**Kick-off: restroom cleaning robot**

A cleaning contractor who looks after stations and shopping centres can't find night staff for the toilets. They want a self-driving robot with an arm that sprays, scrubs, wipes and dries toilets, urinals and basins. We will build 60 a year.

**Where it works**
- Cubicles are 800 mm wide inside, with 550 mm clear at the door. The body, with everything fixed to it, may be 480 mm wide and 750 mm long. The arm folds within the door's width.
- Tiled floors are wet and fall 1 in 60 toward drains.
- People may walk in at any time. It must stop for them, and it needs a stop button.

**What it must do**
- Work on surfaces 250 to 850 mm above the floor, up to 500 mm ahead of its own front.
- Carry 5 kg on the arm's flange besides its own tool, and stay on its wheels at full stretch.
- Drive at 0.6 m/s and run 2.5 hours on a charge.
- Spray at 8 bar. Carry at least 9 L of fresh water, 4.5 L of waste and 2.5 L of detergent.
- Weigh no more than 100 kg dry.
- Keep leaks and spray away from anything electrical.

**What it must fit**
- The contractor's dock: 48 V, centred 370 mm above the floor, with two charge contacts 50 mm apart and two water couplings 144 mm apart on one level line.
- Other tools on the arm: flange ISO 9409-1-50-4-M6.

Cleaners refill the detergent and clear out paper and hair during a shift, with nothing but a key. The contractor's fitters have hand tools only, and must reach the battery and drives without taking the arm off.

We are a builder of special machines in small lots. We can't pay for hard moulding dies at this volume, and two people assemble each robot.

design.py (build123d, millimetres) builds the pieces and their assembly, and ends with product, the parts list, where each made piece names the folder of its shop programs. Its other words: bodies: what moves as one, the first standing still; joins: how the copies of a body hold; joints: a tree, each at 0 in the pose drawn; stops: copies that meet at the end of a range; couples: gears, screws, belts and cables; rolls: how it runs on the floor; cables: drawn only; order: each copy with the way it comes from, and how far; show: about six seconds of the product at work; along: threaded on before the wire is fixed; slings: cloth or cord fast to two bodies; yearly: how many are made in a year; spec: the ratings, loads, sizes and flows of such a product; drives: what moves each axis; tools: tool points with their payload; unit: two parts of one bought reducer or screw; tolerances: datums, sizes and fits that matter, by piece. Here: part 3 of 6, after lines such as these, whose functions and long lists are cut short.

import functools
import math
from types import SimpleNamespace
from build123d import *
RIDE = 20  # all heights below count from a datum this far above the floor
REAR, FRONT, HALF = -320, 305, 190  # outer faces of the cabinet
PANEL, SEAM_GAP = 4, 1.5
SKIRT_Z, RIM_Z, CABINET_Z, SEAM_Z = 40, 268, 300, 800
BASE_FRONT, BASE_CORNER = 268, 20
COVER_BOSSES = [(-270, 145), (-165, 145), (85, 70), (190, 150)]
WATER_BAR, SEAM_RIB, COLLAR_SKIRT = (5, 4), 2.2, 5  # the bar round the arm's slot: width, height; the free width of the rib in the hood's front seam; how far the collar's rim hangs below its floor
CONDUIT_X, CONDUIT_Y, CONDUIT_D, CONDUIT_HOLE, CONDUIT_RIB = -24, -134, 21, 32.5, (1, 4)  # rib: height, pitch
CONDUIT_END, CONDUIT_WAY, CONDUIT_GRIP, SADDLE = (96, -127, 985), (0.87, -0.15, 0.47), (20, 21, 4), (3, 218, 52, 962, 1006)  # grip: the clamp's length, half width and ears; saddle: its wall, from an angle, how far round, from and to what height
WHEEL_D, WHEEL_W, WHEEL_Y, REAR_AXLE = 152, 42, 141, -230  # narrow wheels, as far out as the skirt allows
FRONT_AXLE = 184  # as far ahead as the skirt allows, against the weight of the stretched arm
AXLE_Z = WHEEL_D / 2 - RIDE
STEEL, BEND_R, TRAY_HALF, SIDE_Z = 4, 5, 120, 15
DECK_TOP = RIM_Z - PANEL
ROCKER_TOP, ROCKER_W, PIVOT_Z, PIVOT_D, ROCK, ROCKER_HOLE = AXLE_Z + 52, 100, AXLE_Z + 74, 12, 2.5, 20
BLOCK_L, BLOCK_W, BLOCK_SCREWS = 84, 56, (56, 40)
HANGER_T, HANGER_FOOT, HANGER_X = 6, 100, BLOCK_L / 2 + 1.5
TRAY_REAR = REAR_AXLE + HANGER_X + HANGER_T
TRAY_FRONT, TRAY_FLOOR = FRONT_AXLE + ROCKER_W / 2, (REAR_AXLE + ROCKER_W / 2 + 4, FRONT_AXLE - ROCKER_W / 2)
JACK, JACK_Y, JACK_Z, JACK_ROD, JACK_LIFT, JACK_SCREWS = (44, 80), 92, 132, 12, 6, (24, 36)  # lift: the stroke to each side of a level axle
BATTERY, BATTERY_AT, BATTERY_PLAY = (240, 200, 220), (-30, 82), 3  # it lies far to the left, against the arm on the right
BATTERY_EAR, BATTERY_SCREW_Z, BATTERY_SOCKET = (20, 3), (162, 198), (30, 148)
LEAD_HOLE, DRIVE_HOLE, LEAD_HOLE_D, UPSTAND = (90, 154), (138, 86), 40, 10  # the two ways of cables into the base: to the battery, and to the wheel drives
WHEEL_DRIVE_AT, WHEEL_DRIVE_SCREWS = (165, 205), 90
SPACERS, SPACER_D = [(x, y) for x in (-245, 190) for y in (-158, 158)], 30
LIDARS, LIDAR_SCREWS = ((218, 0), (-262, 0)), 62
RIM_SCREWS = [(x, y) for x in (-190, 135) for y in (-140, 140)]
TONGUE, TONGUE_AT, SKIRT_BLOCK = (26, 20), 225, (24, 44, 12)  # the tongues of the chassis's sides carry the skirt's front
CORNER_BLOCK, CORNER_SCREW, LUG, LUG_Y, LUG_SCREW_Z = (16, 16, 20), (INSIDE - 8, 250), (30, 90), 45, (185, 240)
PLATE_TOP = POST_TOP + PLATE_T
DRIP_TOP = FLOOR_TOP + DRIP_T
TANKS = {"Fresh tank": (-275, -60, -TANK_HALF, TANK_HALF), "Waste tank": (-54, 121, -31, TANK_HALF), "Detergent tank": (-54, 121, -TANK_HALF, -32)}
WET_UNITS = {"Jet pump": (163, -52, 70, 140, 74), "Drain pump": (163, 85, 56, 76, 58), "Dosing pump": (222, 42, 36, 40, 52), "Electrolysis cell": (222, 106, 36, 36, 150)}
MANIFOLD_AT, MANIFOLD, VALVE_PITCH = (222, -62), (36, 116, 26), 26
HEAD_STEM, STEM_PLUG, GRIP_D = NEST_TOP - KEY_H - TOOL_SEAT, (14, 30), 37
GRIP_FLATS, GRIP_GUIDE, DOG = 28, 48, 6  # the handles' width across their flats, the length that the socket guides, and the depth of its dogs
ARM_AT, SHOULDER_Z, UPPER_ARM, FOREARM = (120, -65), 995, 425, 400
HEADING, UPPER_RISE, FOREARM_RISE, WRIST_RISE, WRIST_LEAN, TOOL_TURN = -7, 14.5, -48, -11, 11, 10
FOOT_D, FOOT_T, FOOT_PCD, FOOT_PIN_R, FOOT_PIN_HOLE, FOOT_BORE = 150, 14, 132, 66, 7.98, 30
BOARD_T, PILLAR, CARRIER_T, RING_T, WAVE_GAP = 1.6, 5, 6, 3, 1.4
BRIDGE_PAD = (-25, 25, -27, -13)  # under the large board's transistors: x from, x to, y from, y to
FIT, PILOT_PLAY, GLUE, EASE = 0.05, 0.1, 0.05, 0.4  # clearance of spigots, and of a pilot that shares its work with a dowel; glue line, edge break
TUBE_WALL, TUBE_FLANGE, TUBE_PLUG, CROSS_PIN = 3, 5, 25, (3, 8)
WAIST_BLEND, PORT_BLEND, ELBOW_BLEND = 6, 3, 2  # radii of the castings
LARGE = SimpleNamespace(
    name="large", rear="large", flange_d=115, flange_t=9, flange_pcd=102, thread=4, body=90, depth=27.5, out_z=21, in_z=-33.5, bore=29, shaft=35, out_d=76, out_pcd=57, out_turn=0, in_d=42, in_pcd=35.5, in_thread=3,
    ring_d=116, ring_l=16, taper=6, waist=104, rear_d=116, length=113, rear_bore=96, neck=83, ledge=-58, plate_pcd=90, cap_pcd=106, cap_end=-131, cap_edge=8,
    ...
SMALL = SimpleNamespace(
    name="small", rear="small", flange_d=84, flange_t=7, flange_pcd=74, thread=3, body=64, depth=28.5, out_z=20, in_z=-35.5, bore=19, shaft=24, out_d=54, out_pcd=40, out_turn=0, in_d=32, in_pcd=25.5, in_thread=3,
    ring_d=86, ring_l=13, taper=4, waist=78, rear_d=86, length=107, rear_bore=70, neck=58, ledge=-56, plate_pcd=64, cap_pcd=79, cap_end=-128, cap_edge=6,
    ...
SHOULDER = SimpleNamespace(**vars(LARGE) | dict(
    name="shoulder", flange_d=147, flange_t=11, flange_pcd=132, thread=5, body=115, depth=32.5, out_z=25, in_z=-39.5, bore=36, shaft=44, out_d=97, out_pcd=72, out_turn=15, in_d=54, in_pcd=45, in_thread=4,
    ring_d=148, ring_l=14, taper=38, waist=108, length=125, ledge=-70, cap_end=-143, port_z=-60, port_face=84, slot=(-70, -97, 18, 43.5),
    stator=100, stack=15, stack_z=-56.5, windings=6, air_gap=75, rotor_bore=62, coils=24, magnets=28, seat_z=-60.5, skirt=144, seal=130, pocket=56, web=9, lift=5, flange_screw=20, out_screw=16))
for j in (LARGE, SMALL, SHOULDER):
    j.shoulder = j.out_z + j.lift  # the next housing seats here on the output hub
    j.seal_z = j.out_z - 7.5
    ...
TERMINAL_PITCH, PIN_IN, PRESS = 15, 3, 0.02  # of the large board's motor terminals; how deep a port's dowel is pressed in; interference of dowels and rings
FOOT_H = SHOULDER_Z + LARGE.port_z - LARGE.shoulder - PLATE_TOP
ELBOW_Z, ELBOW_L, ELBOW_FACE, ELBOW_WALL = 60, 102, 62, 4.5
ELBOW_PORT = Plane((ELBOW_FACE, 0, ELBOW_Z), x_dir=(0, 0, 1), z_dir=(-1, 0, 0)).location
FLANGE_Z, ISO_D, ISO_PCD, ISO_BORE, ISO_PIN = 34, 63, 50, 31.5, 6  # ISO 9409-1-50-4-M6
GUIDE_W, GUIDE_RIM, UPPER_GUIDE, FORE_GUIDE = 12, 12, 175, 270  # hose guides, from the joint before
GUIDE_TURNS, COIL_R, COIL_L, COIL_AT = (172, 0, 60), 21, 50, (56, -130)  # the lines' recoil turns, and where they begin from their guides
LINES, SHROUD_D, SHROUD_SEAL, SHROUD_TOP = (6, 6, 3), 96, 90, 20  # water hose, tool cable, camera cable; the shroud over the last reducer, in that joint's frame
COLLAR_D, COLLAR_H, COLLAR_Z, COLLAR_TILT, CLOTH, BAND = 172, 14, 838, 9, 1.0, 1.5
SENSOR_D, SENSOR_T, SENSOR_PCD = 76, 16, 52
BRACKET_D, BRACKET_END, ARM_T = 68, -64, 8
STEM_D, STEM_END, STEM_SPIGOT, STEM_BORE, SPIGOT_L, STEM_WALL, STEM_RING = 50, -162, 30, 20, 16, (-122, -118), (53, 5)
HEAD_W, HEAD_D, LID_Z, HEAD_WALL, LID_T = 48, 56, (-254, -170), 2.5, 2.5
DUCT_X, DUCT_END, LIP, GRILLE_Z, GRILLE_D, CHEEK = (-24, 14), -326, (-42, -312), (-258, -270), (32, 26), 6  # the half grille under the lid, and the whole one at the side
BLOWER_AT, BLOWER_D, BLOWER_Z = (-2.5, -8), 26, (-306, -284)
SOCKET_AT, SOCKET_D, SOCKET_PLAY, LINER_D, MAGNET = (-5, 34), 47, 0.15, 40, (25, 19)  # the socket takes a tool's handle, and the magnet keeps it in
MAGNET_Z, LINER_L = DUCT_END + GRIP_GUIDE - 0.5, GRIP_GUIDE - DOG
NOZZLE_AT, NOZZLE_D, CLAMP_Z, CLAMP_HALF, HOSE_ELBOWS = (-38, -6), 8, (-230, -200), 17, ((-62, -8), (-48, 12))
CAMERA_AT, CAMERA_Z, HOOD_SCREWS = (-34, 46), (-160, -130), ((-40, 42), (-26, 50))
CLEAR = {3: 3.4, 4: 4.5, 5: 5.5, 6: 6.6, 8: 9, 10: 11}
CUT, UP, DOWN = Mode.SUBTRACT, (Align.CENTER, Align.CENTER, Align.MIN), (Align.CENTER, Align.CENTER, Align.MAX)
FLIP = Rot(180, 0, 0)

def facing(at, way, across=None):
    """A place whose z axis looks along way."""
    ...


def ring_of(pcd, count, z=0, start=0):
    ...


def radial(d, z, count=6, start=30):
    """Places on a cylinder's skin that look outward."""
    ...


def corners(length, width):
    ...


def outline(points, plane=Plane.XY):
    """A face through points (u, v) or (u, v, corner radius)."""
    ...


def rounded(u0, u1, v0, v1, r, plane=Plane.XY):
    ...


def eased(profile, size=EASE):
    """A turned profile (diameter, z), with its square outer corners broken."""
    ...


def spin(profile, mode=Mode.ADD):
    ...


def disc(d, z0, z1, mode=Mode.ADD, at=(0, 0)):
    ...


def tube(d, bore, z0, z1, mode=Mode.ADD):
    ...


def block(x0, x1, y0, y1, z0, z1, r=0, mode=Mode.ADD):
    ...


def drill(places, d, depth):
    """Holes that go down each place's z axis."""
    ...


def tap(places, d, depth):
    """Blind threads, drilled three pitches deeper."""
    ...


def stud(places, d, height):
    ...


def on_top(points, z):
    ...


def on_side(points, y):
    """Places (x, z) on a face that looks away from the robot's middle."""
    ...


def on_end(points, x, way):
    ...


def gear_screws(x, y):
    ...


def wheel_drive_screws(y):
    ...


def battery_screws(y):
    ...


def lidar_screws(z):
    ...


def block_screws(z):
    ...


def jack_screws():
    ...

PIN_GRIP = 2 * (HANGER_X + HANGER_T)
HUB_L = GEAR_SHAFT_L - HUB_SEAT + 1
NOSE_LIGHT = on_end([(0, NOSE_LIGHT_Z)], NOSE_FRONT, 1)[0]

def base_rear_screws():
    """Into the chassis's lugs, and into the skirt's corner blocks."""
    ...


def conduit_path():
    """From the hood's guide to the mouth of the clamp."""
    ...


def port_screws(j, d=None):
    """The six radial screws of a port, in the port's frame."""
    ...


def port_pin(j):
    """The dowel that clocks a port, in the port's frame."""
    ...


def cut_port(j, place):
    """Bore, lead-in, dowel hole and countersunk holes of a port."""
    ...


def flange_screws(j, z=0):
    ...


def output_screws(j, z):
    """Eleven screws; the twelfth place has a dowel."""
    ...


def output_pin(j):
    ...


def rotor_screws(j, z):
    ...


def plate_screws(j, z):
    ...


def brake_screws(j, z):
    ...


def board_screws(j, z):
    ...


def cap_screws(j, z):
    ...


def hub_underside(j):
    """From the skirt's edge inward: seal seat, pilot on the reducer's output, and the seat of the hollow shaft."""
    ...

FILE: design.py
def hub_profile(j):
    top, spigot = j.shoulder + j.port_depth - 0.5, j.port_bore - FIT
    return eased([*hub_underside(j), (j.pocket, j.out_z + j.web), (j.pocket, top), (spigot, top), (spigot, j.shoulder), (j.skirt, j.shoulder)])


def output_pin_hole(j):
    """In the hub's underside: place, diameter and depth."""
    return [output_pin(j) * FLIP], j.out_pin[0] - PRESS, j.out_pin[1] / 2


def make_output_hub(j):
    top = j.shoulder + j.port_depth - 0.5
    with BuildPart() as hub:
        spin(hub_profile(j))
        drill(output_screws(j, j.out_z + j.web), CLEAR[j.thread], j.web)
        if j.pocket < j.out_pcd:
            drill(output_screws(j, top), 2 * j.thread, top - j.out_z - j.web)
        drill(*output_pin_hole(j))
        drill([Pos(0, 0, j.shoulder) * port_pin(j)], j.port_pin[0] - PRESS, PIN_IN)
        drill([Pos(0, 0, j.shoulder) * p for p in port_screws(j, j.port_bore)], j.port_thread, (j.port_bore - j.pocket) / 2 + 0.5)
    return hub.part


def tool_flange_profile():
    j = SMALL
    return eased([*hub_underside(j), (ISO_BORE, j.out_z + j.web), (ISO_BORE, FLANGE_Z), (ISO_D, FLANGE_Z), (ISO_D, j.shoulder), (j.skirt, j.shoulder)])


def make_tool_flange():
    j = SMALL
    with BuildPart() as flange:
        spin(tool_flange_profile())
        drill(output_screws(j, FLANGE_Z), CLEAR[j.thread], FLANGE_Z - j.out_z)
        drill(output_screws(j, FLANGE_Z), 6, FLANGE_Z - j.out_z - j.web)
        drill(*output_pin_hole(j))
        tap(ring_of(ISO_PCD, 4, FLANGE_Z, 45), 6, 8.5)
        drill([Pos(ISO_PCD / 2, 0, FLANGE_Z)], ISO_PIN, 7)
    return flange.part


def hollow_shaft_profile(j):
    """In front it is glued into the hub up to a shoulder; behind, it takes the encoder ring against a shoulder and runs in a bearing."""
    (d, seat, journal, bore), top, ring = j.hollow, j.out_z + j.web, j.reader_z - 7
    front = [(bore, top), (journal, top), (journal, j.out_z + 2), (d, j.out_z + 2)]
    return eased([*front, (d, ring), (seat, ring), (seat, ring - RING_T - 0.5), (journal - 0.02, ring - RING_T - 0.5), (journal - 0.02, j.tail_z), (bore, j.tail_z)], 0.2)


def make_hollow_shaft(j):
    with BuildPart() as shaft:
        spin(hollow_shaft_profile(j))
    return shaft.part


def rotor_shaft_profile(j, stock=0):
    """The bearing's seat is ground to m5; stock is what the lathe leaves on it."""
    nose, shoulder, end, seat, journal = j.in_z + 3, j.stack_z + j.stack + 2, j.reader_z - 4, j.rotor_bore - 0.03, j.journal + stock
    return eased([(j.in_d + 0.02, nose), (j.rotor_bore + 5, nose), (j.rotor_bore + 5, shoulder), (seat, shoulder), (seat, j.seat_z), (j.collar, j.seat_z), (j.collar, j.ledge - 1),
                  (journal, j.ledge - 1), (journal, j.bearing_z - 1), (j.brake_seat, j.bearing_z - 1.5), (j.brake_seat, end + RING_T), (j.ring_seat, end + RING_T), (j.ring_seat, end),
                  (j.spindle_bore, end), (j.spindle_bore, j.in_z), (j.in_d + 0.02, j.in_z)], 0.3)


def make_rotor_shaft(j):
    with BuildPart() as shaft:
        spin(rotor_shaft_profile(j))
        drill(rotor_screws(j, j.seat_z), CLEAR[j.in_thread], j.in_z - j.seat_z)
        for side in (-1, 1):  # two flats drive the brake disc
            block(-j.collar, j.collar, *sorted((side * j.brake_flats / 2, side * j.collar)), j.reader_z - 4, j.brake_z - 1, mode=CUT)
    return shaft.part


def bearing_plate_profile(j):
    """The reducer's own bearings locate the rotor; this outer ring slides in its seat, on a wave washer."""
    seat, back, floor, lip = j.bearing[1] + 0.03, j.ledge - j.plate_flange, j.bearing_z - WAVE_GAP, j.bearing[1] - 5
    return eased([(seat, j.ledge), (j.rear_bore - FIT, j.ledge), (j.rear_bore - FIT, back), (j.brake_d, back), (j.brake_d, j.brake_z), (lip, j.brake_z), (lip, floor), (seat, floor)])


def plate_notch(j):
    """The way of the motor leads and the bus."""
    return rounded(j.brake_d / 2 - 3, j.rear_bore / 2 + 5, -7, 7, 3.5, Plane.XY.offset(j.ledge))


def make_bearing_plate(j):
    with BuildPart() as plate:
        spin(bearing_plate_profile(j))
        drill(plate_screws(j, j.ledge - j.plate_flange), CLEAR[3], j.plate_flange)
        drill(brake_screws(j, j.brake_z), 3, j.plate_t)
        extrude(plate_notch(j), j.plate_t, dir=(0, 0, -1), mode=CUT)
    return plate.part


def carrier_collar(j):
    return j.brake_d if j.board_pcd > j.brake_d + 7 else j.board_pcd + 7


def carrier_profile(j):
    """Its rim is piloted in the housing, which also takes the board's heat; in its middle the hollow shaft's bearing sits against a lip."""
    rim, collar, room, seat, top, web = j.rear_bore - FIT, carrier_collar(j), j.brake_pcd - 8, j.tail_bearing - 0.01, j.reader_z - 2, j.carrier_z + CARRIER_T
    return eased([(room, top), (collar, top), (collar, web), (rim, web), (rim, j.carrier_z), (seat - 2.5, j.carrier_z), (seat - 2.5, j.tail_z), (seat, j.tail_z), (seat, web), (room, web)])


def carrier_notches(j):
    """The ways of all leads, and of the encoders' lead."""
    plane, (start, wide), end = Plane.XY.offset(j.carrier_z), j.notch, j.rear_bore / 2 + 6
    return rounded(start, end, -wide / 2, wide / 2, 3.5, plane), rounded(j.brake_pcd / 2 - 8, end, -3.5, 3.5, 3.2, plane)


def make_board_carrier(j):
    high = j.reader_z - 2 - j.carrier_z
    with BuildPart() as carrier:
        spin(carrier_profile(j))
        drill(brake_screws(j, j.carrier_z), CLEAR[3], high)
        drill(brake_screws(j, j.carrier_z), 6, 4)
        tap(board_screws(j, j.carrier_z), 3, CARRIER_T)
        for notch in carrier_notches(j):
            extrude(notch, high, dir=(0, 0, 1), mode=CUT)
    return carrier.part


def cap_profile(j):
    seat, spigot, crown, edge = -j.length, j.rear_bore - 0.1, j.cap_pcd - 7, j.cap_edge
    return eased([(j.rear_d, seat), (j.rear_d, seat - 3), (crown, seat - 3), (crown, j.cap_end + edge), (crown - 2 * edge, j.cap_end), (0, j.cap_end), (0, j.cap_end + 2), (spigot - 2 * edge, j.cap_end + 2),
                  (spigot - 6, j.cap_end + edge - 1), (spigot - 6, seat + 4.5), (spigot, seat + 4.5), (spigot, seat)])


def cap_groove(j):
    """Root diameter and both flanks of the O-ring's groove."""
    return j.rear_bore - 2.4, 1.2 - j.length, 3.2 - j.length


def make_cap(j):
    root, z0, z1 = cap_groove(j)
    with BuildPart() as cap:
        spin(cap_profile(j))
        tube(j.rear_d, root, z0, z1, CUT)
        drill(cap_screws(j, -j.length - 3), CLEAR[3], 3)
    return cap.part


def make_reducer_housing(j):
    with BuildPart() as case:
        spin(eased([(j.shaft + 0.9, -j.depth), (j.body, -j.depth), (j.body, 0), (j.flange_d, 0), (j.flange_d, j.flange_t), (j.body, j.flange_t), (j.body, j.out_z - 3),
                    (j.out_d + 0.9, j.out_z - 3), (j.out_d + 0.9, 2), (j.shaft + 0.9, 2)]))
        drill(flange_screws(j, j.flange_t), j.thread + 0.5, j.flange_t)
    return case.part


def make_reducer_output(j):
    with BuildPart() as output:
        spin(eased([(j.shaft + 0.9, 2.3), (j.out_d, 2.3), (j.out_d, j.out_z), (j.shaft + 0.9, j.out_z)]))
        drill(output_screws(j, j.out_z), j.thread, 1.5 * j.thread)
        drill([output_pin(j)], j.out_pin[0] + 0.03, j.out_pin[1] / 2 + 0.5)
    return output.part


def make_reducer_input(j):
    with BuildPart() as shaft:
        spin(eased([(j.bore, j.in_z), (j.in_d, j.in_z), (j.in_d, -j.depth - 0.4), (j.shaft, -j.depth - 0.4), (j.shaft, j.out_z + 1), (j.bore, j.out_z + 1)]))
        drill(rotor_screws(j, j.in_z), j.in_thread, 4.5)
    return shaft.part


def make_stator(j):
    top = j.stack_z + j.stack
    with BuildPart() as stator:
        tube(j.stator, j.air_gap, j.stack_z, top)
        tube(j.stator - 4.4, j.air_gap + 2.6, j.stack_z - j.windings, top + j.windings)
        for z in (j.stack_z - j.windings, top + j.windings):  # gaps between the coils
            with Locations(*ring_of((j.stator + j.air_gap) / 2, j.coils, z, 10)):
                Box(12, 1, 1.6 * j.windings, mode=CUT)
    return stator.part


def make_rotor(j):
    with BuildPart() as rotor:
        tube(j.air_gap - 1.2, j.rotor_bore, j.stack_z - 2, j.stack_z + j.stack + 2)
        with Locations(*ring_of(j.air_gap - 1.2, j.magnets, j.stack_z + j.stack / 2)):  # gaps between the magnets
            Box(4, 0.6, j.stack + 4, mode=CUT)
    return rotor.part


def make_brake_body(j):
    room, bore = j.brake_pcd - 7, j.brake_seat + 6
    with BuildPart() as body:
        spin([(bore, j.brake_z), (j.brake_d, j.brake_z), (j.brake_d, j.reader_z), (bore, j.reader_z), (bore, j.brake_z - 5.2), (room, j.brake_z - 5.2), (room, j.brake_z - 1.8), (bore, j.brake_z - 1.8)])
        drill(brake_screws(j, j.reader_z), 3.2, j.brake_t)
    return body.part


def make_brake_disc(j):
    with BuildPart() as rotor:
        disc(j.brake_seat + 5, j.brake_z - 1, j.brake_z - 9)
        disc(j.brake_pcd - 8, j.brake_z - 2, j.brake_z - 5)
        with BuildSketch(Plane.XY.offset(j.brake_z)):
            Circle(j.brake_seat / 2 + 0.015)
            Rectangle(j.collar, j.brake_flats + 0.05, mode=Mode.INTERSECT)
        extrude(amount=-j.brake_t, mode=CUT)
    return rotor.part

def make_encoder_reader(j):
    """An aluminium flange with a reading head for each of the two rings."""
    z, room, (start, wide) = j.reader_z, j.brake_seat + 11, j.notch
    with BuildPart() as reader:
        tube(carrier_collar(j), room, z - 2, z)
        spin([(room, z - 2), (room + 4, z - 2), (room + 4, z - 6.4), (j.hollow[0] + 2, z - 6.4), (j.hollow[0] + 2, z - 4.6), (room, z - 4.6)])
        drill(brake_screws(j, z - 2), 3.2, 2)
        block(start, j.rear_d, -wide / 2, wide / 2, z - 2, z, mode=CUT)
    return reader.part


def board_holes(j):
    return [(FLIP * p).position for p in board_screws(j, 0)]


def make_drive_board(j):
    """Its parts stand on the upper face, under the joint's cap."""
    start, wide = j.notch
    with BuildPart() as board:
        tube(j.board_d, j.board_bore, 0, BOARD_T)
        block(start, j.board_d, -wide / 2, wide / 2, 0, BOARD_T, 2, CUT)
        drill([Pos(p.X, p.Y, BOARD_T) for p in board_holes(j)], 3.2, BOARD_T)
    return board.part


def make_bridge_pad():
    """Drawn 0.5 thicker than its gap; it lies under the board."""
    with BuildPart() as pad:
        block(*BRIDGE_PAD, -PILLAR, 0.5, 2)
    return pad.part


# ================================================================ links
def foot_socket():
    return Pos(0, 0, FOOT_H) * FLIP


def foot_profile():
    j = LARGE
    return [(j.port_bore + 2, 0), (FOOT_D, 0), (FOOT_D, FOOT_T), (j.port_d + 10, FOOT_T), (j.port_d, FOOT_T + 8), (j.port_d, FOOT_H), (j.port_bore - 5, FOOT_H),
            (j.port_bore - 5, FOOT_H - 20), (j.port_bore + 2, FOOT_H - 27)]


def collar_screws(d):
    return radial(d, COLLAR_Z + 25 - PLATE_TOP, 2, 90)


def make_arm_foot():
    with BuildPart() as foot:
        spin(foot_profile())
        cut_port(LARGE, foot_socket())
        drill(ring_of(FOOT_PCD, 4, FOOT_T, 45), CLEAR[8], FOOT_T)
        drill(ring_of(2 * FOOT_PIN_R, 2, FOOT_T), 8.02, FOOT_T)
        drill(collar_screws(LARGE.port_d), 4, 6)
    return foot.part


def elbow_skin():
    d = LARGE.port_d
    return [(0, 0), (d, 0), (d, ELBOW_L - 6), (d - 12, ELBOW_L), (0, ELBOW_L)]


def elbow_room():
    mouth, d = LARGE.port_bore - 5, LARGE.port_d - 2 * ELBOW_WALL
    return [(0, 0), (mouth, 0), (mouth, 18), (d, 22), (d, ELBOW_L - 8), (d - 7, ELBOW_L - ELBOW_WALL), (0, ELBOW_L - ELBOW_WALL)]


def elbow_blank():
    with BuildPart() as blank:
        spin([(-d, z) for d, z in elbow_skin()])
        with Locations(ELBOW_PORT):
            Cylinder(SMALL.port_d / 2, ELBOW_FACE, align=UP)
        fillet(blank.edges(Select.NEW), ELBOW_BLEND)
    return blank.part


def make_elbow():
    with BuildPart() as elbow:
        add(elbow_blank())
        with Locations(ELBOW_PORT):
            Cylinder(SMALL.port_bore / 2 - 2.5, ELBOW_FACE, align=UP, mode=CUT)
        spin(elbow_room(), CUT)
        cut_port(LARGE, Pos())
        cut_port(SMALL, ELBOW_PORT)
    return elbow.part


def tube_end_profile(j):
    top, spigot, plug, end = j.port_depth - 0.5, j.port_bore - FIT, plug_d(j), -TUBE_FLANGE - TUBE_PLUG
    return eased([(j.pocket, top), (spigot, top), (spigot, 0), (j.port_d, 0), (j.port_d, -TUBE_FLANGE), (plug, -TUBE_FLANGE), (plug, end), (plug - 5, end), (plug - 5, -TUBE_FLANGE - 4), (j.pocket, -2)])


def cross_pin(d, z=-TUBE_FLANGE - TUBE_PLUG / 2, turn=0):
    """It goes through the tube into a tube end, and sets the angle at which the two are glued."""
    return radial(d, z, 1, turn)


def plug_d(j):
    return j.tube - 2 * TUBE_WALL - 0.2


def make_tube_end(j):
    with BuildPart() as end:
        spin(tube_end_profile(j))
        drill(port_screws(j, j.port_bore), j.port_thread, (j.port_bore - j.pocket) / 2 + 0.5)
        drill([port_pin(j)], j.port_pin[0] - PRESS, PIN_IN)
        drill(cross_pin(plug_d(j)), CROSS_PIN[0] + PRESS, 4)
    return end.part


def tube_pins(j, length):
    """In the upper arm both lie on one side; the forearm's two joints look opposite ways."""
    return cross_pin(j.tube, TUBE_PLUG / 2) + cross_pin(j.tube, length - TUBE_PLUG / 2, 180 * (j is SMALL))


def make_link_tube(j, length):
    with BuildPart() as link:
        tube(j.tube, j.tube - 2 * TUBE_WALL, 0, length)
        drill(tube_pins(j, length), CROSS_PIN[0] - PRESS, TUBE_WALL + 1)
    return link.part


def guide_eyes(bore):
    """Where the water hose, the tool cable and the camera cable slide through a hose guide."""
    return [Rot(0, 0, a) * Pos(bore / 2 + GUIDE_RIM / 2, 0, 0) for a in (-10, 10, 27)]


def make_hose_guide(bore):
    with BuildPart() as guide:
        tube(bore + 2 * GUIDE_RIM, bore + 0.3, -GUIDE_W / 2, GUIDE_W / 2)
        drill([p * Pos(0, 0, GUIDE_W / 2) for p in guide_eyes(bore)], 8, GUIDE_W)
        with Locations(*ring_of(bore + GUIDE_RIM, 12, 0, 15)[1:-1]):
            Cylinder(4, GUIDE_W, mode=CUT)
    return guide.part


WRIST_CUFF_Z = SMALL.flange_t / 2 + 0.5


def make_wrist_hose_guide():
    """It shuts the sleeve's end. Its shroud covers the last reducer's screws and seal track, and holds a lip seal that runs on the tool flange's skirt."""
    bore, rim, half, top = SMALL.flange_d + 0.3, SHROUD_D + 2 * GUIDE_RIM, WRIST_CUFF_Z - 1, SHROUD_TOP - WRIST_CUFF_Z
    with BuildPart() as guide:
        spin(eased([(bore, -half), (rim, -half), (rim, half), (SHROUD_D, half), (SHROUD_D, top), (SHROUD_SEAL, top), (SHROUD_SEAL, top - 5), (bore, top - 5)]))
        for eye, d in zip(guide_eyes(SHROUD_D), LINES):
            drill([eye * Pos(0, 0, half)], d + 0.4, 2 * half)
    return guide.part


def collar_seat():
    """The lower edge of the sleeve, in the foot's frame: it follows the slope of the deck."""
    return Pos(0, 0, COLLAR_Z - PLATE_TOP) * Rot(0, COLLAR_TILT, 0)


def make_sleeve_collar():
    """Its floor roofs the hood's water bar, and its rim hangs down round it."""
    bore, z = LARGE.port_d, COLLAR_Z - PLATE_TOP
    with BuildPart() as collar:
        with Locations(collar_seat()):
            Cylinder(COLLAR_D / 2, COLLAR_H, align=UP)
            with Locations((0, 0, COLLAR_SKIRT + 3)):
                Cylinder(COLLAR_D / 2 - 3, COLLAR_H, align=UP, mode=CUT)
        disc(bore + 8, z - 12, z + 32)
        with Locations(collar_seat() * Pos(0, 0, COLLAR_SKIRT)):
            Cylinder(COLLAR_D / 2 - 3, 2 * COLLAR_H, align=DOWN, mode=CUT)
        disc(bore + 0.6, 0, FOOT_H, CUT)
        drill(collar_screws(bore + 8), CLEAR[4], 5)
    return collar.part


def grip_place():
    """At the conduit's end: z along it, x away from the first joint's axis."""
    way, out = Vector(CONDUIT_WAY).normalized(), Vector(CONDUIT_END[:2]) - Vector(ARM_AT)
    return facing(CONDUIT_END, way, out - way * out.dot(way))


def grip_screws(x):
    length, half, _ = CONDUIT_GRIP
    return [grip_place() * p for p in on_end([(y, -length / 2) for y in (4.5 - half, half - 4.5)], x, 1)]


def cut_grip():
    """The conduit's seat: four ribs lie in its corrugations."""
    (high, pitch), length, bore = CONDUIT_RIB, CONDUIT_GRIP[0], CONDUIT_D + 0.3
    ribs = [(d, -pitch * k + dz) for k in range(1, 5) for d, dz in ((bore, 0.7), (bore - 2 * high, 0.7), (bore - 2 * high, -0.7), (bore, -0.7))]
    seat = [(0, 12), (bore, 12), *ribs, (bore, -length - 20), (0, -length - 20)]
    revolve(outline([(d / 2, z) for d, z in seat], Plane(grip_place() * Plane.XZ.location)), Axis(CONDUIT_END, CONDUIT_WAY), mode=CUT)


def make_conduit_clamp():
    """The lower half, on a saddle that is bonded to the first joint's housing under the sleeve."""
    (wall, start, angle, z0, z1), (length, half, _), bore = SADDLE, CONDUIT_GRIP, LARGE.waist + 2 * GLUE
    with BuildPart() as clamp:
        extrude(rounded(-half, half, -length, 0, 3, Plane(grip_place() * Plane.YZ.location)), -24)
        disc(bore + 2 * wall - 1, z0 - 20, z1 + 20, CUT, ARM_AT)
        revolve(outline([(bore / 2, z0), (bore / 2 + wall, z0), (bore / 2 + wall, z1), (bore / 2, z1)], Plane(Pos(*ARM_AT) * Rot(0, 0, start) * Plane.XZ.location)), Axis((*ARM_AT, 0), (0, 0, 1)), angle)
        cut_grip()
        drill(grip_screws(0), 2.3, 13)
    return clamp.part


def make_conduit_cap():
    """The upper half of the conduit's clamp."""
    length, half, ear = CONDUIT_GRIP
    with BuildPart() as cap:
        with Locations(grip_place()):
            Cylinder(CONDUIT_D / 2 + SADDLE[0], length, align=DOWN)
        split(bisect_by=Plane(grip_place() * Plane.YZ.location))
        extrude(rounded(-half, half, -length, 0, 3, Plane(grip_place() * Plane.YZ.location)), ear)
        cut_grip()
        drill(grip_screws(ear), 3.3, ear)
    return cap.part


def next_housing(j, output, following):
    return output * Pos(0, 0, j.shoulder) * following.port.inverse()


def arm_frames(heading=HEADING, upper=UPPER_RISE, fore=FOREARM_RISE, wrist=WRIST_RISE, lean=WRIST_LEAN, turn=TOOL_TURN, at=ARM_AT):
    """For each joint: its size, the frame of its housing and the frame of its output."""
    out1 = Pos(*at, PLATE_TOP) * foot_socket() * Pos(0, 0, -LARGE.shoulder)
    case1 = out1 * Rot(0, 0, -90 - heading)
    out2 = case1 * LARGE.port * Pos(0, 0, -SHOULDER.shoulder)
    case2 = out2 * Rot(0, 0, 90 + upper)
    case3 = case2 * Pos(UPPER_ARM, 0, SHOULDER.port_z - LARGE.port_z) * Rot(0, 0, 180)
    out3 = case3 * Rot(0, 0, 180 + fore - upper)
    case4 = out3 * Pos(FOREARM, 0, LARGE.shoulder + ELBOW_Z + SMALL.port_z) * Rot(0, 180, 0)
    out4 = case4 * Rot(0, 0, 180 + fore - wrist)
    case5 = next_housing(SMALL, out4, SMALL)
    out5 = case5 * Rot(0, 0, 90 - lean)
    case6 = next_housing(SMALL, out5, SMALL)
    return [(LARGE, case1, out1), (SHOULDER, case2, out2), (LARGE, case3, out3), (SMALL, case4, out4), (SMALL, case5, out5), (SMALL, case6, case6 * Rot(0, 0, turn))]


ARM = arm_frames()
TOOL = ARM[5][2] * Pos(0, 0, FLANGE_Z) * FLIP * Rot(0, 0, 180)


# places of the four cuffs of the sleeve, each looking along the arm, with the diameter that it grips
CUFFS = [(Pos(*ARM_AT, PLATE_TOP) * collar_seat() * Pos(0, 0, 3), COLLAR_D),
         (ARM[1][1] * Pos(UPPER_GUIDE, 0, SHOULDER.port_z) * Rot(0, 90, 0) * Rot(0, 0, GUIDE_TURNS[0]), LARGE.tube + 2 * GUIDE_RIM),
         (ARM[2][2] * Pos(FORE_GUIDE, 0, LARGE.shoulder + ELBOW_Z) * Rot(0, 90, 0) * Rot(0, 0, GUIDE_TURNS[1]), SMALL.tube + 2 * GUIDE_RIM),
         (ARM[5][1] * Pos(0, 0, WRIST_CUFF_Z) * Rot(0, 0, GUIDE_TURNS[2]), SHROUD_D + 2 * GUIDE_RIM)]


# ================================================================ sleeve
# The sleeve's three lengths: each row is a section's middle and its two half axes.
SHOULDER_SLEEVE = [
    (120, -65, 842, -81, -39, 13, -39, 82, 6), (125, -64, 860, -75, -38, 17, -38, 83, 6), (123, -58, 873, -73, -37, 10, -40, 85, 2),
    (115, -46, 897, -76, -42, 20, -45, 95, 5), (115, -24, 929, -67, -43, 38, -50, 109, 10), (103, -2, 957, -68, -63, 55, -54, 126, 10),
    (109, 21, 995, -52, -65, 74, -54, 139, 7), (147, 46, 1009, -37, -77, 71, -38, 148, 2), (186, 64, 1032, -34, -49, 68, -24, 130, 11),
    (232, 73, 1051, -16, -32, 84, -24, 107, 18), (260, 73, 1052, -14, -9, 73, -17, 93, 10), (301, 54, 1052, -10, 48, 61, 19, 83, -34),
]
ELBOW_SLEEVE = [
    (303, 54, 1051, -10, 48, 61, 19, 83, -34), (384, 41, 1098, -53, -5, 78, 4, 86, 8), (442, 19, 1101, -52, -15, 71, 15, 92, 10),
    (476, 4, 1089, -34, -21, 58, 16, 107, 10), (493, -12, 1094, -26, -39, 62, 14, 130, 18), (516, -8, 1099, -11, -35, 70, 15, 156, 23),
    (547, -3, 1102, 10, -40, 74, 17, 168, 26), (579, -6, 1071, 33, -26, 54, 12, 156, 25), (599, -31, 1047, 50, -25, 49, 14, 122, 21),
    (628, -63, 1015, 70, -30, 39, 18, 91, 16), (654, -84, 970, 74, -32, 28, 19, 71, 8), (667, -93, 933, 59, -26, 23, 16, 62, -1),
    (707, -100, 897, 46, -2, 41, 8, 74, -1),
]
WRIST_SLEEVE = [
    (708, -101, 896, 46, -2, 41, 8, 74, -1), (740, -61, 864, 41, -20, 29, 27, 105, -8), (771, -46, 826, 51, -25, 44, 41, 137, -14),
    (809, -48, 819, 56, -21, 54, 78, 158, -8), (855, -71, 808, 63, -24, 56, 127, 163, 11), (869, -90, 771, 65, -24, 42, 125, 152, -7),
    (874, -91, 745, 73, -30, 36, 81, 137, -28), (884, -95, 723, 75, -31, 25, 64, 108, -22),
]
# The creases, seen from the side: three points (x, z) on each, and its depth.
CREASES = [
    (99, 956, 132, 899, 161, 848, 7), (82, 895, 115, 876, 144, 848, 6), (144, 1049, 170, 1025, 185, 1000, 7), (117, 1041, 117, 1013, 114, 987, 4),
    (133, 1043, 143, 1022, 149, 997, 3), (142, 990, 154, 970, 167, 950, 4), (162, 977, 187, 964, 210, 943, 6), (190, 1014, 187, 994, 182, 974, 4),
    (201, 1006, 197, 988, 190, 969, 4), (212, 993, 204, 978, 197, 963, 4), (197, 1058, 220, 1024, 225, 958, 6), (220, 1054, 253, 1018, 275, 983, 8),
    (210, 1079, 254, 1044, 321, 995, 8), (222, 1104, 254, 1075, 306, 1053, 8), (237, 1006, 238, 976, 231, 939, 5), (350, 1147, 368, 1095, 393, 1052, 9),
    (385, 1089, 397, 1066, 420, 1037, 6), (306, 1052, 352, 1045, 409, 1038, 7), (297, 1032, 341, 1024, 400, 1025, 5), (442, 1128, 450, 1089, 453, 1046, 8),
    (455, 1077, 467, 1050, 483, 1025, 6), (467, 1059, 485, 1065, 504, 1059, 5), (500, 1058, 516, 1049, 536, 1039, 5), (499, 1069, 519, 1065, 538, 1062, 4),
    (497, 1045, 492, 1032, 508, 1022, 6), (475, 1114, 499, 1099, 524, 1087, 3), (607, 979, 647, 971, 690, 937, 5), (648, 895, 674, 898, 707, 891, 6),
    (619, 897, 656, 877, 702, 869, 7), (641, 871, 661, 863, 693, 850, 5), (688, 851, 720, 842, 731, 815, 7), (680, 844, 702, 826, 713, 808, 7),
    (679, 836, 695, 808, 709, 790, 8), (702, 783, 717, 785, 747, 789, 7), (829, 858, 765, 812, 738, 781, 6), (833, 843, 769, 792, 772, 735, 5),
    (734, 746, 741, 764, 760, 774, 5),
]
FULLNESS, WAVE, PLEAT, FLANK, SPREAD = 2.5, 4, 2.5, 4.5, 15  # squareness of a section; height of waves and pleats; half widths of a crease's flank and of its swell
AROUND, STEP = 72, 8  # points round a section, distance between sections
GATHERS, GATHER, GATHER_W = [(92, 986, 150, 992, 215, 958), (488, 1040, 507, 1066, 528, 1098), (684, 838, 700, 864, 722, 910)], 4.5, 20  # gathered seams, seen from the side; the height and reach of their pleats
LAP, CROSS_LAPS, LONG_LAPS = 2, ([(46, 48), (1, 2)], [], []), ([], [(59, 60)], [])  # lapped seams and the hem: their height, and for each length the sections and the points of a section between which they lie
POCKET = ((80, -138, 980), 18, 36)  # the swell over the conduit's clamp: middle, height, reach


def cloth_sections(rows):
    """Sections at even steps, on a smooth curve through the rows."""
    rows = [[Vector(r[k:k + 3]) for k in (0, 3, 6)] for r in rows]
    rows = [[2 * a - b for a, b in zip(rows[0], rows[1])], *rows, [2 * a - b for a, b in zip(rows[-1], rows[-2])]]
    out = []
    for four in zip(rows, rows[1:], rows[2:], rows[3:]):
        count = max(2, round((four[2][0] + four[2][1] - four[1][0] - four[1][1]).length / STEP))
        out += [[b + (c - a + (a * 2 - b * 5 + c * 4 - d + ((b - c) * 3 + d - a) * s) * s) * (s / 2) for a, b, c, d in zip(*four)] for s in (k / count for k in range(count))]
    return out + [rows[-2]]


def waves(k, t, count, twist):
    """How far the cloth lies out from its section: slanting waves, and pleats toward both cuffs."""
    end = min(k, count - 1 - k)
    valley = math.cos(0.28 * k + twist * t + 0.7 * math.sin(2 * t + 0.17 * k)) ** 4
    return WAVE * (0.5 - valley) * min(1, end / 3) + PLEAT * math.cos(18 * t + 2 * math.sin(3 * t)) * math.exp(-end / 4) * (k > 2)


def beside(point, xz):
    """Seen from the side: how far a point lies off the arc through three points, and a weight that fades at the arc's ends."""
    a, m, b = (complex(*xz[k:k + 2]) for k in (0, 2, 4))
    here, bow = (complex(point.X, point.Z) - a) / (b - a), (m - a) / (b - a)
    off = (here.imag - bow.imag * here.real * (1 - here.real) / (bow.real * (1 - bow.real))) * math.copysign(abs(b - a), (b - a).real)
    return off, math.sin(math.pi * (here.real + 0.2) / 1.4) if -0.2 < here.real < 1.2 else 0


def creases(point):
    """The cloth swells above each crease and draws in below it."""
    return sum(depth * weight * math.tanh(off / FLANK) * math.exp(-(off / SPREAD) ** 2) for *xz, depth in CREASES for off, weight in [beside(point, xz)])


def sewn(point, i):
    """Pleats stand out on both sides of a gathered seam, and a pocket over the conduit's clamp."""
    middle, high, reach = POCKET
    pleats = sum(weight ** 0.5 * math.tanh((off / FLANK) ** 2) * math.exp(-(off / GATHER_W) ** 2) * (0.3 + (i + (off > 0)) % 2) for off, weight in (beside(point, xz) for xz in GATHERS))
    return GATHER * pleats + high * math.exp(-((point - Vector(middle)).length / reach) ** 2)


def lapped(rows, laps, high):
    """Rows of (point, outward way), with a raised strip from one row to another for each lap."""
    for a, b in laps:
        edge = lambda k, to: [(p + (q - p) * 0.15, out) for (p, out), (q, _) in zip(rows[k], rows[to])]
        rows = [*rows[:a], edge(a, a - 1), *([(p + out * high, out) for p, out in row] for row in rows[a:b + 1]), edge(b, b + 1), *rows[b + 1:]]
    return rows


def cloth_rings(number, under):
    """The rings of one face of the cloth, from cuff to cuff."""
    sections, turns = cloth_sections((SHOULDER_SLEEVE, ELBOW_SLEEVE, WRIST_SLEEVE)[number]), [2 * math.pi * i / AROUND for i in range(AROUND)]
    spokes = [[(a * math.cos(t) + b * math.sin(t)) / (abs(math.cos(t)) ** n + abs(math.sin(t)) ** n) ** (1 / n) for t in turns]
              for (_, a, b), n in zip(sections, [2 if number == 0 else FULLNESS] * 3 + [FULLNESS] * len(sections))]
    rings = []
    for k, (middle, _, _) in enumerate(sections):
        slack = [min(1, (middle + u - sections[k - 1][0] - v).length / STEP) for u, v in zip(spokes[k], spokes[k - 1])]  # folds flatten inside a bend
        fade = min(1, k / 2, (len(sections) - 1 - k) / 2)
        folds = [s * waves(k, t, len(sections), (1, -1.5, 1)[number]) + fade * (creases(middle + u) + sewn(middle + u, i)) for i, (u, t, s) in enumerate(zip(spokes[k], turns, slack))]
        rings.append([(middle + u + u.normalized() * (fold - under), u.normalized()) for u, fold in zip(spokes[k], folds)])
    high = 0 if under else LAP
    rings = [[p for p, _ in ring] for ring in zip(*lapped(list(zip(*lapped(rings, CROSS_LAPS[number], high))), LONG_LAPS[number], high))]
    hems = []
    for k, way, (cuff, d) in ((0, 1, CUFFS[number]), (-1, -1, CUFFS[number + 1])):
        plane = Plane(cuff)
        rings[k] = [p + plane.z_dir * way * under for p in rings[k]]
        flat = [plane.to_local_coords(p) for p in rings[k]]
        centre = sum(flat, Vector()) * (0.7 / len(flat))
        hems.append([plane.from_local_coords(Vector(p.X - centre.X, p.Y - centre.Y).normalized() * (d / 2 + BAND) + Vector(0, 0, way * (0.8 + under))) for p in flat])
    return [hems[0], *rings, hems[1]]


def make_sleeve(number):
    """Each end is gathered in to its cuff."""
    outer, inner = cloth_rings(number, 0), cloth_rings(number, CLOTH)
    swell, facets = [[creases(p) for p in ring] for ring in outer], []
    for i in range(len(outer[0])):
        quad = lambda a, b: [a[i - 1], a[i], b[i], b[i - 1]]
        quads = [quad(inner[0], outer[0])]
        for k in range(len(outer) - 1):
            a, b, c, d = quad(swell[k], swell[k + 1])
            turn = abs(a - c) > abs(b - d)  # parted along the crease
            quads += [four[-turn:] + four[:-turn] for four in (quad(outer[k], outer[k + 1]), quad(inner[k], inner[k + 1]))]
        quads.append(quad(outer[-1], inner[-1]))
        facets += [Face(Wire.make_polygon(three)) for a, b, c, d in quads for three in ((a, b, c), (a, c, d))]
    with BuildPart() as sleeve:
        add(Solid(Shell(facets)), clean=False)
        if number == 0:  # buttonhole for the conduit
            with Locations(facing(conduit_path() @ 0.88, conduit_path() % 0.88)):
                Cylinder(CONDUIT_D / 2 + 1, 60, mode=CUT)
    return sleeve.part


# ================================================================ tool
def make_force_sensor():
    with BuildPart() as sensor:
        spin(eased([(ISO_BORE - 0.03, 4), (ISO_BORE - 0.03, 0), (SENSOR_D, 0), (SENSOR_D, -SENSOR_T), (STEM_SPIGOT - FIT, -SENSOR_T), (STEM_SPIGOT - FIT, -SENSOR_T - 3),
                    (20, -SENSOR_T - 3), (20, 4)], 0.6))
        drill([p * FLIP for p in ring_of(ISO_PCD, 4, -SENSOR_T, 45)], CLEAR[6], SENSOR_T)
        drill([p * FLIP for p in ring_of(ISO_PCD, 4, -SENSOR_T, 45)], 11, 7)
        drill([p * FLIP for p in ring_of(SENSOR_PCD, 4, -SENSOR_T)], 5, 9)
        drill([Pos(-ISO_PCD / 2, 0, 0)], ISO_PIN + 0.03, 5.1)
        stud(radial(SENSOR_D - 1, -SENSOR_T / 2, 12, 15), 5.5, 3)  # the screws of its rim
        drill(radial(SENSOR_D + 5, -SENSOR_T / 2, 12, 15), 2.8, 2)
    return sensor.part


def stem_screws(d, z):
    return radial(d, z, 2, 45)


def bracket_screws(z):
    return [p * FLIP for p in ring_of(SENSOR_PCD, 4, z)]


def make_wrist_bracket():
    with BuildPart() as bracket:
        with BuildSketch(Plane.XY.offset(BRACKET_END)) as arm:
            Circle(BRACKET_D / 2)
            add(outline([(0, 20), (-20, 64, 10), (-48, 52, 10), (-73, 4, 10), (-73, -20, 10), (0, -20)]))
            fillet([v for v in arm.vertices() if v.X < 0 and math.hypot(v.X, v.Y) < BRACKET_D / 2 + 0.1], 9)
        extrude(amount=ARM_T)
        disc(BRACKET_D, -SENSOR_T, BRACKET_END)
        disc(STEM_SPIGOT, -SENSOR_T, BRACKET_END, CUT)
        drill(bracket_screws(BRACKET_END), CLEAR[5], -BRACKET_END)
        drill(bracket_screws(BRACKET_END), 10, -BRACKET_END - SENSOR_T - 8)
        drill(stem_screws(BRACKET_D, BRACKET_END + SPIGOT_L / 2), CLEAR[4], (BRACKET_D - STEM_SPIGOT) / 2 + 1)
        drill(on_top(HOSE_ELBOWS, BRACKET_END + ARM_T), 10.2, ARM_T)
        drill(on_top(HOOD_SCREWS, BRACKET_END + ARM_T), 3.4, ARM_T)
    return bracket.part


def stem_profile():
    top, end, d = BRACKET_END + SPIGOT_L, STEM_END - SPIGOT_L, STEM_SPIGOT - FIT
    return eased([(STEM_BORE, top), (d, top), (d, BRACKET_END), (STEM_D, BRACKET_END), (STEM_D, STEM_END + STEM_RING[1]), (STEM_RING[0], STEM_END + STEM_RING[1]), (STEM_RING[0], STEM_END), (d, STEM_END), (d, end), (STEM_BORE, end)], 0.6)


def head_screws(d):
    return radial(d, STEM_END - SPIGOT_L / 2, 2, 0)


def make_tool_stem():
    """A wall across its bore keeps spray out of the wrist."""
    with BuildPart() as stem:
        spin(stem_profile())
        disc(STEM_BORE, *STEM_WALL)
        drill(stem_screws(STEM_SPIGOT, BRACKET_END + SPIGOT_L / 2) + head_screws(STEM_SPIGOT), 4, 6)
    return stem.part


def lid_screws(y):
    return on_side([(x, sum(LID_Z) / 2 + z) for x, z in corners(HEAD_W - 9, LID_Z[1] - LID_Z[0] - 9)], y)


def clamp_screws(x):
    return on_end([(NOZZLE_AT[1] + dy, sum(CLAMP_Z) / 2) for dy in (-10, 10)], x, -1)


def grille(place, d, count):
    """So many of eight openings between spokes, beginning below."""
    for k in range(count):
        wedge = [(3.5, 0), (d / 2, -0.15 * d), (d / 2, 0.15 * d)]
        extrude(outline(wedge, Plane(place * Rot(0, 0, 202.5 + 45 * k))), HEAD_WALL + 0.5, both=True, mode=CUT)


MAGNET_LEADS = (SOCKET_AT[0], HEAD_D / 2 - HEAD_WALL - 3.5)


def make_blower_head():
    """A box for the driver, a duct with intake grilles round the blower, a flat outlet that turns toward the lid's side, and behind it the socket for brush and wiper."""
    w, d, t, (x0, x1), (lip_y, lip_z), front = HEAD_W / 2, HEAD_D / 2, HEAD_WALL, DUCT_X, LIP, LID_T - HEAD_D / 2
    with BuildPart() as head:
        block(-w, w, front, d, LID_Z[0], STEM_END, 3)
        extrude(outline([(front, LID_Z[0]), (front, lip_z + 10, 6), (lip_y, lip_z - 2), (lip_y + 6, lip_z - 12), (-14, DUCT_END, 6), (SOCKET_AT[1], DUCT_END), (SOCKET_AT[1], LID_Z[0] - 10), (d, LID_Z[0])],
                        Plane.YZ.offset(x0)), x1 - x0, dir=(1, 0, 0))
        for x in (x0, x1 - t):  # a cheek at each side of the outlet
            extrude(outline([(lip_y + 3, lip_z - 7), (lip_y + 2, lip_z - 10 - CHEEK, 1), (-14, DUCT_END + 2)], Plane.YZ.offset(x)), t, dir=(1, 0, 0))
        disc(SOCKET_D, DUCT_END, MAGNET_Z + 6, at=SOCKET_AT)
        with Locations((*SOCKET_AT, MAGNET_Z + 6)):
            Cone(SOCKET_D / 2, MAGNET[0] / 2 + 3, MAGNET[1] - 3, align=UP)
        block(t - w, w - t, front - 1, d - t, LID_Z[0] + t, STEM_END - SPIGOT_L, mode=CUT)
        block(x0 + t, x1 - t, front + t, 9, BLOWER_Z[1] - 6, LID_Z[0] + t, mode=CUT)
        disc(BLOWER_D + 0.4, BLOWER_Z[0], BLOWER_Z[1], CUT, BLOWER_AT)
        disc(BLOWER_D - 4, BLOWER_Z[0] - 4, BLOWER_Z[0], CUT, BLOWER_AT)
        extrude(outline([(4, BLOWER_Z[0] - 3), (-24, BLOWER_Z[0] - 3), (lip_y, lip_z - 5), (lip_y + 2, lip_z - 9), (-14, DUCT_END + 4), (4, DUCT_END + 6)], Plane.YZ.offset(x0 + t)),
                x1 - x0 - 2 * t, dir=(1, 0, 0), mode=CUT)
        disc(STEM_SPIGOT + 0.3, STEM_END - SPIGOT_L, STEM_END, CUT)
        disc(LINER_D + 0.3, DUCT_END, DUCT_END + LINER_L, CUT, SOCKET_AT)
        with BuildSketch(Plane.XY.offset(DUCT_END + LINER_L)):  # the two dogs that turn the tool stay standing
            with Locations(SOCKET_AT):
                Circle(GRIP_D / 2 + 0.4)
                Rectangle(LINER_D, GRIP_FLATS + 0.4, mode=Mode.INTERSECT)
        extrude(amount=DOG, mode=CUT)
        extrude(outline([(SOCKET_AT[1] + way * (GRIP_FLATS / 2 + 0.2 + more), DUCT_END + LINER_L + z) for way, more, z in ((-1, 1.5, 0), (1, 1.5, 0), (1, 0, 1.5), (-1, 0, 1.5))], Plane.YZ.offset(SOCKET_AT[0])), 11.5, both=True, mode=CUT)
        disc(MAGNET[0] + 0.4, DUCT_END, MAGNET_Z + MAGNET[1], CUT, SOCKET_AT)
        disc(6, MAGNET_Z + MAGNET[1] - 3, LID_Z[0] + t, CUT, MAGNET_LEADS)
        stud([p * FLIP for p in lid_screws(front)], 7, HEAD_D - LID_T - 1)
        drill(lid_screws(front), 1.8, 8)
        stud([p * FLIP for p in clamp_screws(-w)], 8, 10)
        drill(clamp_screws(-w), 2.3, 11)
        drill(head_screws(HEAD_W), CLEAR[4], w - STEM_SPIGOT / 2 + 1)
        drill(on_end([(HOSE_ELBOWS[1][1], CLAMP_Z[1] + 10)], -w, -1), 7, t)  # tool cable
        grille(on_side([((x0 + x1) / 2, GRILLE_Z[0])], front)[0], GRILLE_D[0], 4)
        grille(on_end([(BLOWER_AT[1], GRILLE_Z[1])], x0, -1)[0], GRILLE_D[1], 8)
    return head.part


def liner_profile():
    bore = GRIP_D + SOCKET_PLAY
    return [(LINER_D - 0.8, 0), (LINER_D, 0), (LINER_D, LINER_L - 0.4), (LINER_D - 0.8, LINER_L), (bore, LINER_L), (bore, 2)]


def make_socket_liner():
    """It guides the tool's handle, and spreads the scrubbing forces over the socket."""
    with BuildPart() as liner:
        spin(liner_profile())
    return liner.part


def make_blower_lid():
    with BuildPart() as lid:
        extrude(rounded(-HEAD_W / 2, HEAD_W / 2, *LID_Z, 3, Plane.XZ.offset(HEAD_D / 2)), LID_T, dir=(0, 1, 0))
        drill(lid_screws(-HEAD_D / 2), 2.6, LID_T)
    return lid.part


def nozzle_screws():
    return on_side([(NOZZLE_AT[0], sum(CLAMP_Z) / 2 + dz) for dz in (-8, 8)], NOZZLE_AT[1] - CLAMP_HALF)


def make_nozzle_clamp():
    """Two screws in its side press the nozzle against the far wall of its bore; their heads stay 2 mm clear of their seats."""
    x, y = NOZZLE_AT
    with BuildPart() as clamp:
        block(x - 9, -HEAD_W / 2, y - CLAMP_HALF, y + CLAMP_HALF, *CLAMP_Z, 3)
        disc(NOZZLE_D + 0.3, *CLAMP_Z, CUT, (x, y - 0.15))
        drill(clamp_screws(x - 9), 3.3, -HEAD_W / 2 - x + 9)
        drill(nozzle_screws(), 2.3, CLAMP_HALF)
        drill(nozzle_screws(), 6.2, 2)
    return clamp.part


def make_hose_elbow():
    """A bulkhead elbow or angled plug: the line comes in from the side, above the bracket's arm, and leaves downward."""
    with BuildPart() as fitting:
        disc(10, 0, -ARM_T - 8)
        disc(14, 0, 16)
        with Locations(facing((0, 0, 9), (0, -1, 0))):
            Cylinder(6, 17, align=UP)
    return fitting.part


def make_camera_hood():
    """It flares toward its open lower end, round the tool camera."""
    top, (low, seat) = BRACKET_END, CAMERA_Z
    section = lambda z, size: rounded(-size / 2, size / 2, -size / 2, size / 2, size / 4, Plane.XY.offset(z))
    with BuildPart() as hood:
        with BuildPart(mode=Mode.PRIVATE) as shell:
            loft([section(top, 28), section(seat, 42), section(low, 46)], ruled=True)
            loft([section(top - 12, 24), section(seat + 2, 30)], mode=CUT)
            block(-15, 15, -15, 15, seat, seat + 2, 7, CUT)
            loft([section(seat, 37), section(low, 42)], mode=CUT)
        with Locations(Pos(*CAMERA_AT) * Rot(0, 0, 30)):
            add(shell.part)
        drill(on_top(HOOD_SCREWS, top), 2.3, 10)
        drill([facing((CAMERA_AT[0] - 8, CAMERA_AT[1] + 14, top - 25), (-0.5, 0.87, 0))], 7, 8)  # camera cable
    return hood.part


# ================================================================ where each copy lies, and the order of assembly
PLACES, BODIES, JOINS = {}, {"frame": []}, []
TOP, BELOW, AHEAD, BEHIND = (0, 0, 1), (0, 0, -1), (1, 0, 0), (-1, 0, 0)


def xyz(point):
    return [round(c, 4) + 0.0 for c in Vector(point)]


def above_floor(point):
    return xyz(Vector(point) + Vector(0, 0, RIDE))


def spot(frame, *point):
    return (frame * Pos(*point)).position


def turned(frame, way=TOP):
    return spot(frame, *way) - frame.position


class Bench:
    """The steps that put one group together. Places and ways are given in its frame."""

    def __init__(self, name, body="frame", frame=Pos(), screws="stainless"):
        self.name, self.body, self.frame, self.grade, self.steps = name, body, frame, screws, []

    def copy(self, name, place, body=None):
        PLACES.setdefault(name, []).append(Pos(0, 0, RIDE) * self.frame * place)
        label = f"{name}-{len(PLACES[name])}"
        BODIES.setdefault(body or self.body, []).append(label)
        return label

    def step(self, labels, way, travel):
        """way is a direction, a list of moves from the place outward, or the word for what is wound or opened in place."""
        if isinstance(way, str):
            how = {"in_place": way}
        elif isinstance(way, list):
            how = {"path": [xyz(turned(self.frame, move)) for move in way]}
        else:
            how = {"from": xyz(turned(self.frame, way)), "travel": travel}
        self.steps.append({"put": labels, **(how if self.steps else {})})

    def put(self, name, place=Pos(), way=None, travel=60, body=None, **joins):
        """It comes along its own z axis, unless a way is given."""
        label = self.copy(name, place, body)
        self.step([label], way or turned(place), travel)
        JOINS.extend([label, other, kind] for kind, others in joins.items() for other in ([others] if isinstance(others, str) else others))
        return label

    def unit(self, parts, way, travel=60):
        """The fixed and moving parts of one bought unit, each (name, place, body)."""
        labels = [self.copy(*part) for part in parts]
        self.step(labels, way, travel)
        return labels

    def screws(self, standard, d, length, places, body=None, lift=0, out=None):
        """out: the move by which they are brought in from the side."""
        ways = {}
        for place in places:
            ways.setdefault(tuple(xyz(turned(place))), []).append(self.copy(screw_name(standard, d, length, self.grade), place * Pos(0, 0, lift), body))
        for way, labels in ways.items():
            self.step(labels, [xyz(Vector(way) * (length + 2)), out] if out else way, length + 8)

    def dowel(self, size, place, depth, into):
        """It is pressed so deep into the face at place."""
        self.put("Dowel {}x{}".format(*size), place * Pos(0, 0, -depth), travel=size[1] + 8, press=into)

    def take(self, group, way, travel=60):
        self.steps.append({"group": group.name, "steps": group.steps})
        self.step([f"@{group.name}"], way, travel)

    def light(self, place, wall, panel):
        lens = self.put("Light lens", place * Pos(0, 0, -wall), glue=panel)
        self.put("Light strip", place * Pos(0, 0, -wall) * FLIP, glue=lens)

    def panel_unit(self, name, nut, place, wall):
        self.put(name, place)
        self.put(nut, place * Pos(0, 0, -wall) * FLIP)


def screw_name(standard, d, length, grade):
    """Every machine screw is bought with its lock: a dry patch to DIN 267-28, which doesn't harm plastics."""
    kind = {"ISO4762": "Cap screw M", "ISO7380": "Button screw M", "ISO10642": "Countersunk screw M", "TAPPING": "Tapping screw "}[standard]
    return f"{kind}{d}x{length}, {grade}" + ", locking patch" * (standard != "TAPPING")


def behind(places, depth):
    """The same holes, seen from the other side of a wall."""
    return [p * Pos(0, 0, -depth) * FLIP for p in places]


SIDES = {-1: "right", 1: "left"}
WHEELS = {f"{end} {SIDES[side]} wheel": (x, side) for end, x in (("front", FRONT_AXLE), ("rear", REAR_AXLE)) for side in SIDES}
MOTORS, TYRES, GEARS = {}, {}, {}


def wheel_place(x, side, y):
    return facing((x, side * y, AXLE_Z), (0, side, 0), BELOW)

def fit_wheel(bench, name):
    x, side = WHEELS[name]
    motor, hub = wheel_place(x, side, TRAY_HALF - STEEL), wheel_place(x, side, WHEEL_Y)
    MOTORS[name] = bench.unit([("Gearmotor", motor, None), ("Gearmotor shaft", motor, name)], [(0, -4 * side, 0), (0, 0, -100)])
    bench.screws("ISO4762", 5, 12, gear_screws(x, side * TRAY_HALF))
    TYRES[name] = bench.put("Right-hand wheel" if (x == FRONT_AXLE) == (side > 0) else "Left-hand wheel", hub, body=name)
    bench.put("Wheel washer", hub * Pos(0, 0, HUB_L), body=name)
    bench.screws("ISO4762", 5, 12, [hub * Pos(0, 0, HUB_L + 2)], name)


def fit_rib(bench, x, way, **joins):
    """x is its inner face, and way the side that it looks to."""
    bench.put("Axle rib", facing((x, 0, 0), (way, 0, 0), (0, way, 0)), **joins)


JACKS = {f"{name} jack": Pos(REAR_AXLE - HANGER_X + JACK[0] / 2, side * JACK_Y, JACK_Z) for side, name in SIDES.items()}


def build_chassis(main):
    floor = main.put("Chassis floor")
    sides = [main.put(f"{name.title()} chassis side", weld=floor) for name in SIDES.values()]
    deck = main.put("Chassis deck", weld=sides)
    main.put("Axle hanger", on_end([(0, 0)], REAR_AXLE + HANGER_X, 1)[0], BEHIND, 200, weld=[deck, *sides])
    main.put("Axle hanger", on_end([(0, 0)], REAR_AXLE - HANGER_X - HANGER_T, 1)[0], BEHIND, 100, weld=deck)
    for y in (-LUG_Y, LUG_Y):
        main.put("Rear lug", on_end([(y, 0)], REAR + PANEL, 1)[0], BEHIND, weld=deck)
    fit_rib(main, TRAY_FRONT - STEEL, 1, weld=sides)
    for name, place in JACKS.items():
        MOTORS[name] = main.unit([("Axle jack", place, None), ("Axle jack rod", place, name)], (0, math.copysign(1, place.position.Y), 0), 120)
        main.screws("ISO4762", 5, 12, [place * p for p in jack_screws()], lift=HANGER_T)
    rocker = Bench("rear axle", "rear axle")
    axle = rocker.put("Rocking axle")
    for way in (1, -1):
        fit_rib(rocker, REAR_AXLE + way * (ROCKER_W / 2 - STEEL), way, weld=axle)
    for y in (-60, 60):
        rocker.put("Small grommet", Pos(REAR_AXLE, y, ROCKER_TOP), snap=axle)
    pivot = rocker.put("Pivot block")
    rocker.screws("ISO4762", 6, 16, block_screws(ROCKER_TOP - STEEL))
    for way in (-1, 1):
        rocker.put("Flanged bush", on_end([(0, PIVOT_Z)], REAR_AXLE + way * BLOCK_L / 2, way)[0], press=pivot)
    for name, (x, _) in WHEELS.items():
        fit_wheel(main if x == FRONT_AXLE else rocker, name)
    main.take(rocker, BELOW, 170)
    pin = on_end([(0, PIVOT_Z)], TRAY_REAR, 1)[0]
    main.put("Pivot pin", pin, [(165, 0, 0), (0, 0, 150)])
    main.put("Washer M10", pin * Pos(0, 0, -PIN_GRIP) * FLIP)
    main.put("Lock nut M10", pin * Pos(0, 0, -PIN_GRIP - 2) * FLIP)
    for side in SIDES:
        main.put("Wheel drive", facing((WHEEL_DRIVE_AT[0], side * (TRAY_HALF - STEEL), WHEEL_DRIVE_AT[1]), (0, -side, 0), AHEAD), AHEAD, 170)
        main.screws("ISO4762", 4, 10, wheel_drive_screws(side * TRAY_HALF))
    for place in on_top(SPACERS, DECK_TOP):
        main.put("Cabinet spacer", place)
    main.screws("ISO4762", 8, 25, behind(on_top(SPACERS, DECK_TOP), STEEL))


def build_battery(main):
    main.put("Battery", way=(0, 1, 0), travel=BATTERY[1] + 20)
    main.screws("ISO4762", 5, 10, battery_screws(TRAY_HALF + BATTERY_EAR[1]))


def build_base_shell(main):
    """With its rear panel unscrewed the skirt slides off forward, and lays battery, wheels and drives bare; the robot stays on its wheels."""
    rim = main.put("Base rim")
    for place in on_top([LEAD_HOLE, DRIVE_HOLE], RIM_Z):  # sealed round their cables, which isn't drawn
        main.put("Cable entry", place, snap=rim)
    main.screws("ISO7380", 4, 10, on_top(RIM_SCREWS, RIM_Z))
    for place in on_top(LIDARS, DECK_TOP):
        main.put("Lidar", place)
    main.screws("ISO4762", 4, 10, lidar_screws(DECK_TOP + 4))
    shell = Bench("base shell")
    skirt = shell.put("Base skirt")
    nose = shell.put("Base nose", way=AHEAD, glue=skirt)
    lens = shell.put("Light lens", NOSE_LIGHT * Pos(0, 0, -PANEL), glue=nose)
    shell.put("Light strip", NOSE_LIGHT * Pos(0, 0, -PANEL) * FLIP, TOP, 120, glue=lens)
    for side in SIDES:
        shell.put("Skirt block", on_end([(side * (TRAY_HALF - STEEL / 2), TONGUE_AT)], BASE_FRONT - PANEL, -1)[0], glue=skirt)
        shell.put("Corner block", on_end([(side * CORNER_SCREW[0], CORNER_SCREW[1])], REAR + PANEL, 1)[0], (0, -side, 0), glue=skirt)
    for side, name in SIDES.items():
        cover = Bench(f"{name} wheel cover")
        skin = cover.put(f"{name.title()} wheel cover")
        for place in on_side(COVER_BOSSES, side * HALF):
            cover.put("Cover boss", place, (0, -side, 0), glue=skin)
        shell.take(cover, (0, side, 0))
        shell.screws("TAPPING", 2.9, 9.5, behind(on_side(COVER_BOSSES, side * HALF), PANEL))
    main.take(shell, AHEAD, 620)
    main.put("Base rear panel", way=BEHIND)
    into_lugs, into_blocks = base_rear_screws()
    main.screws("ISO7380", 4, 10, into_lugs)
    main.screws("TAPPING", 4.2, 16, into_blocks)


def tank_place(name):
    x0, x1, y0, y1 = TANKS[name]
    return Pos((x0 + x1) / 2, (y0 + y1) / 2, DRIP_TOP)


def pump_stud(name, k):
    """The top of a pump's inlet (0) or outlet (1)."""
    x, y, length, width, high = WET_UNITS[name]
    return Vector(x + (2 * k - 1) * length / 4, y - width / 3, DRIP_TOP + high)


MANIFOLD_PLACE, TEE_PLACE = Pos(*MANIFOLD_AT, DRIP_TOP), Pos(pump_stud("Jet pump", 0))
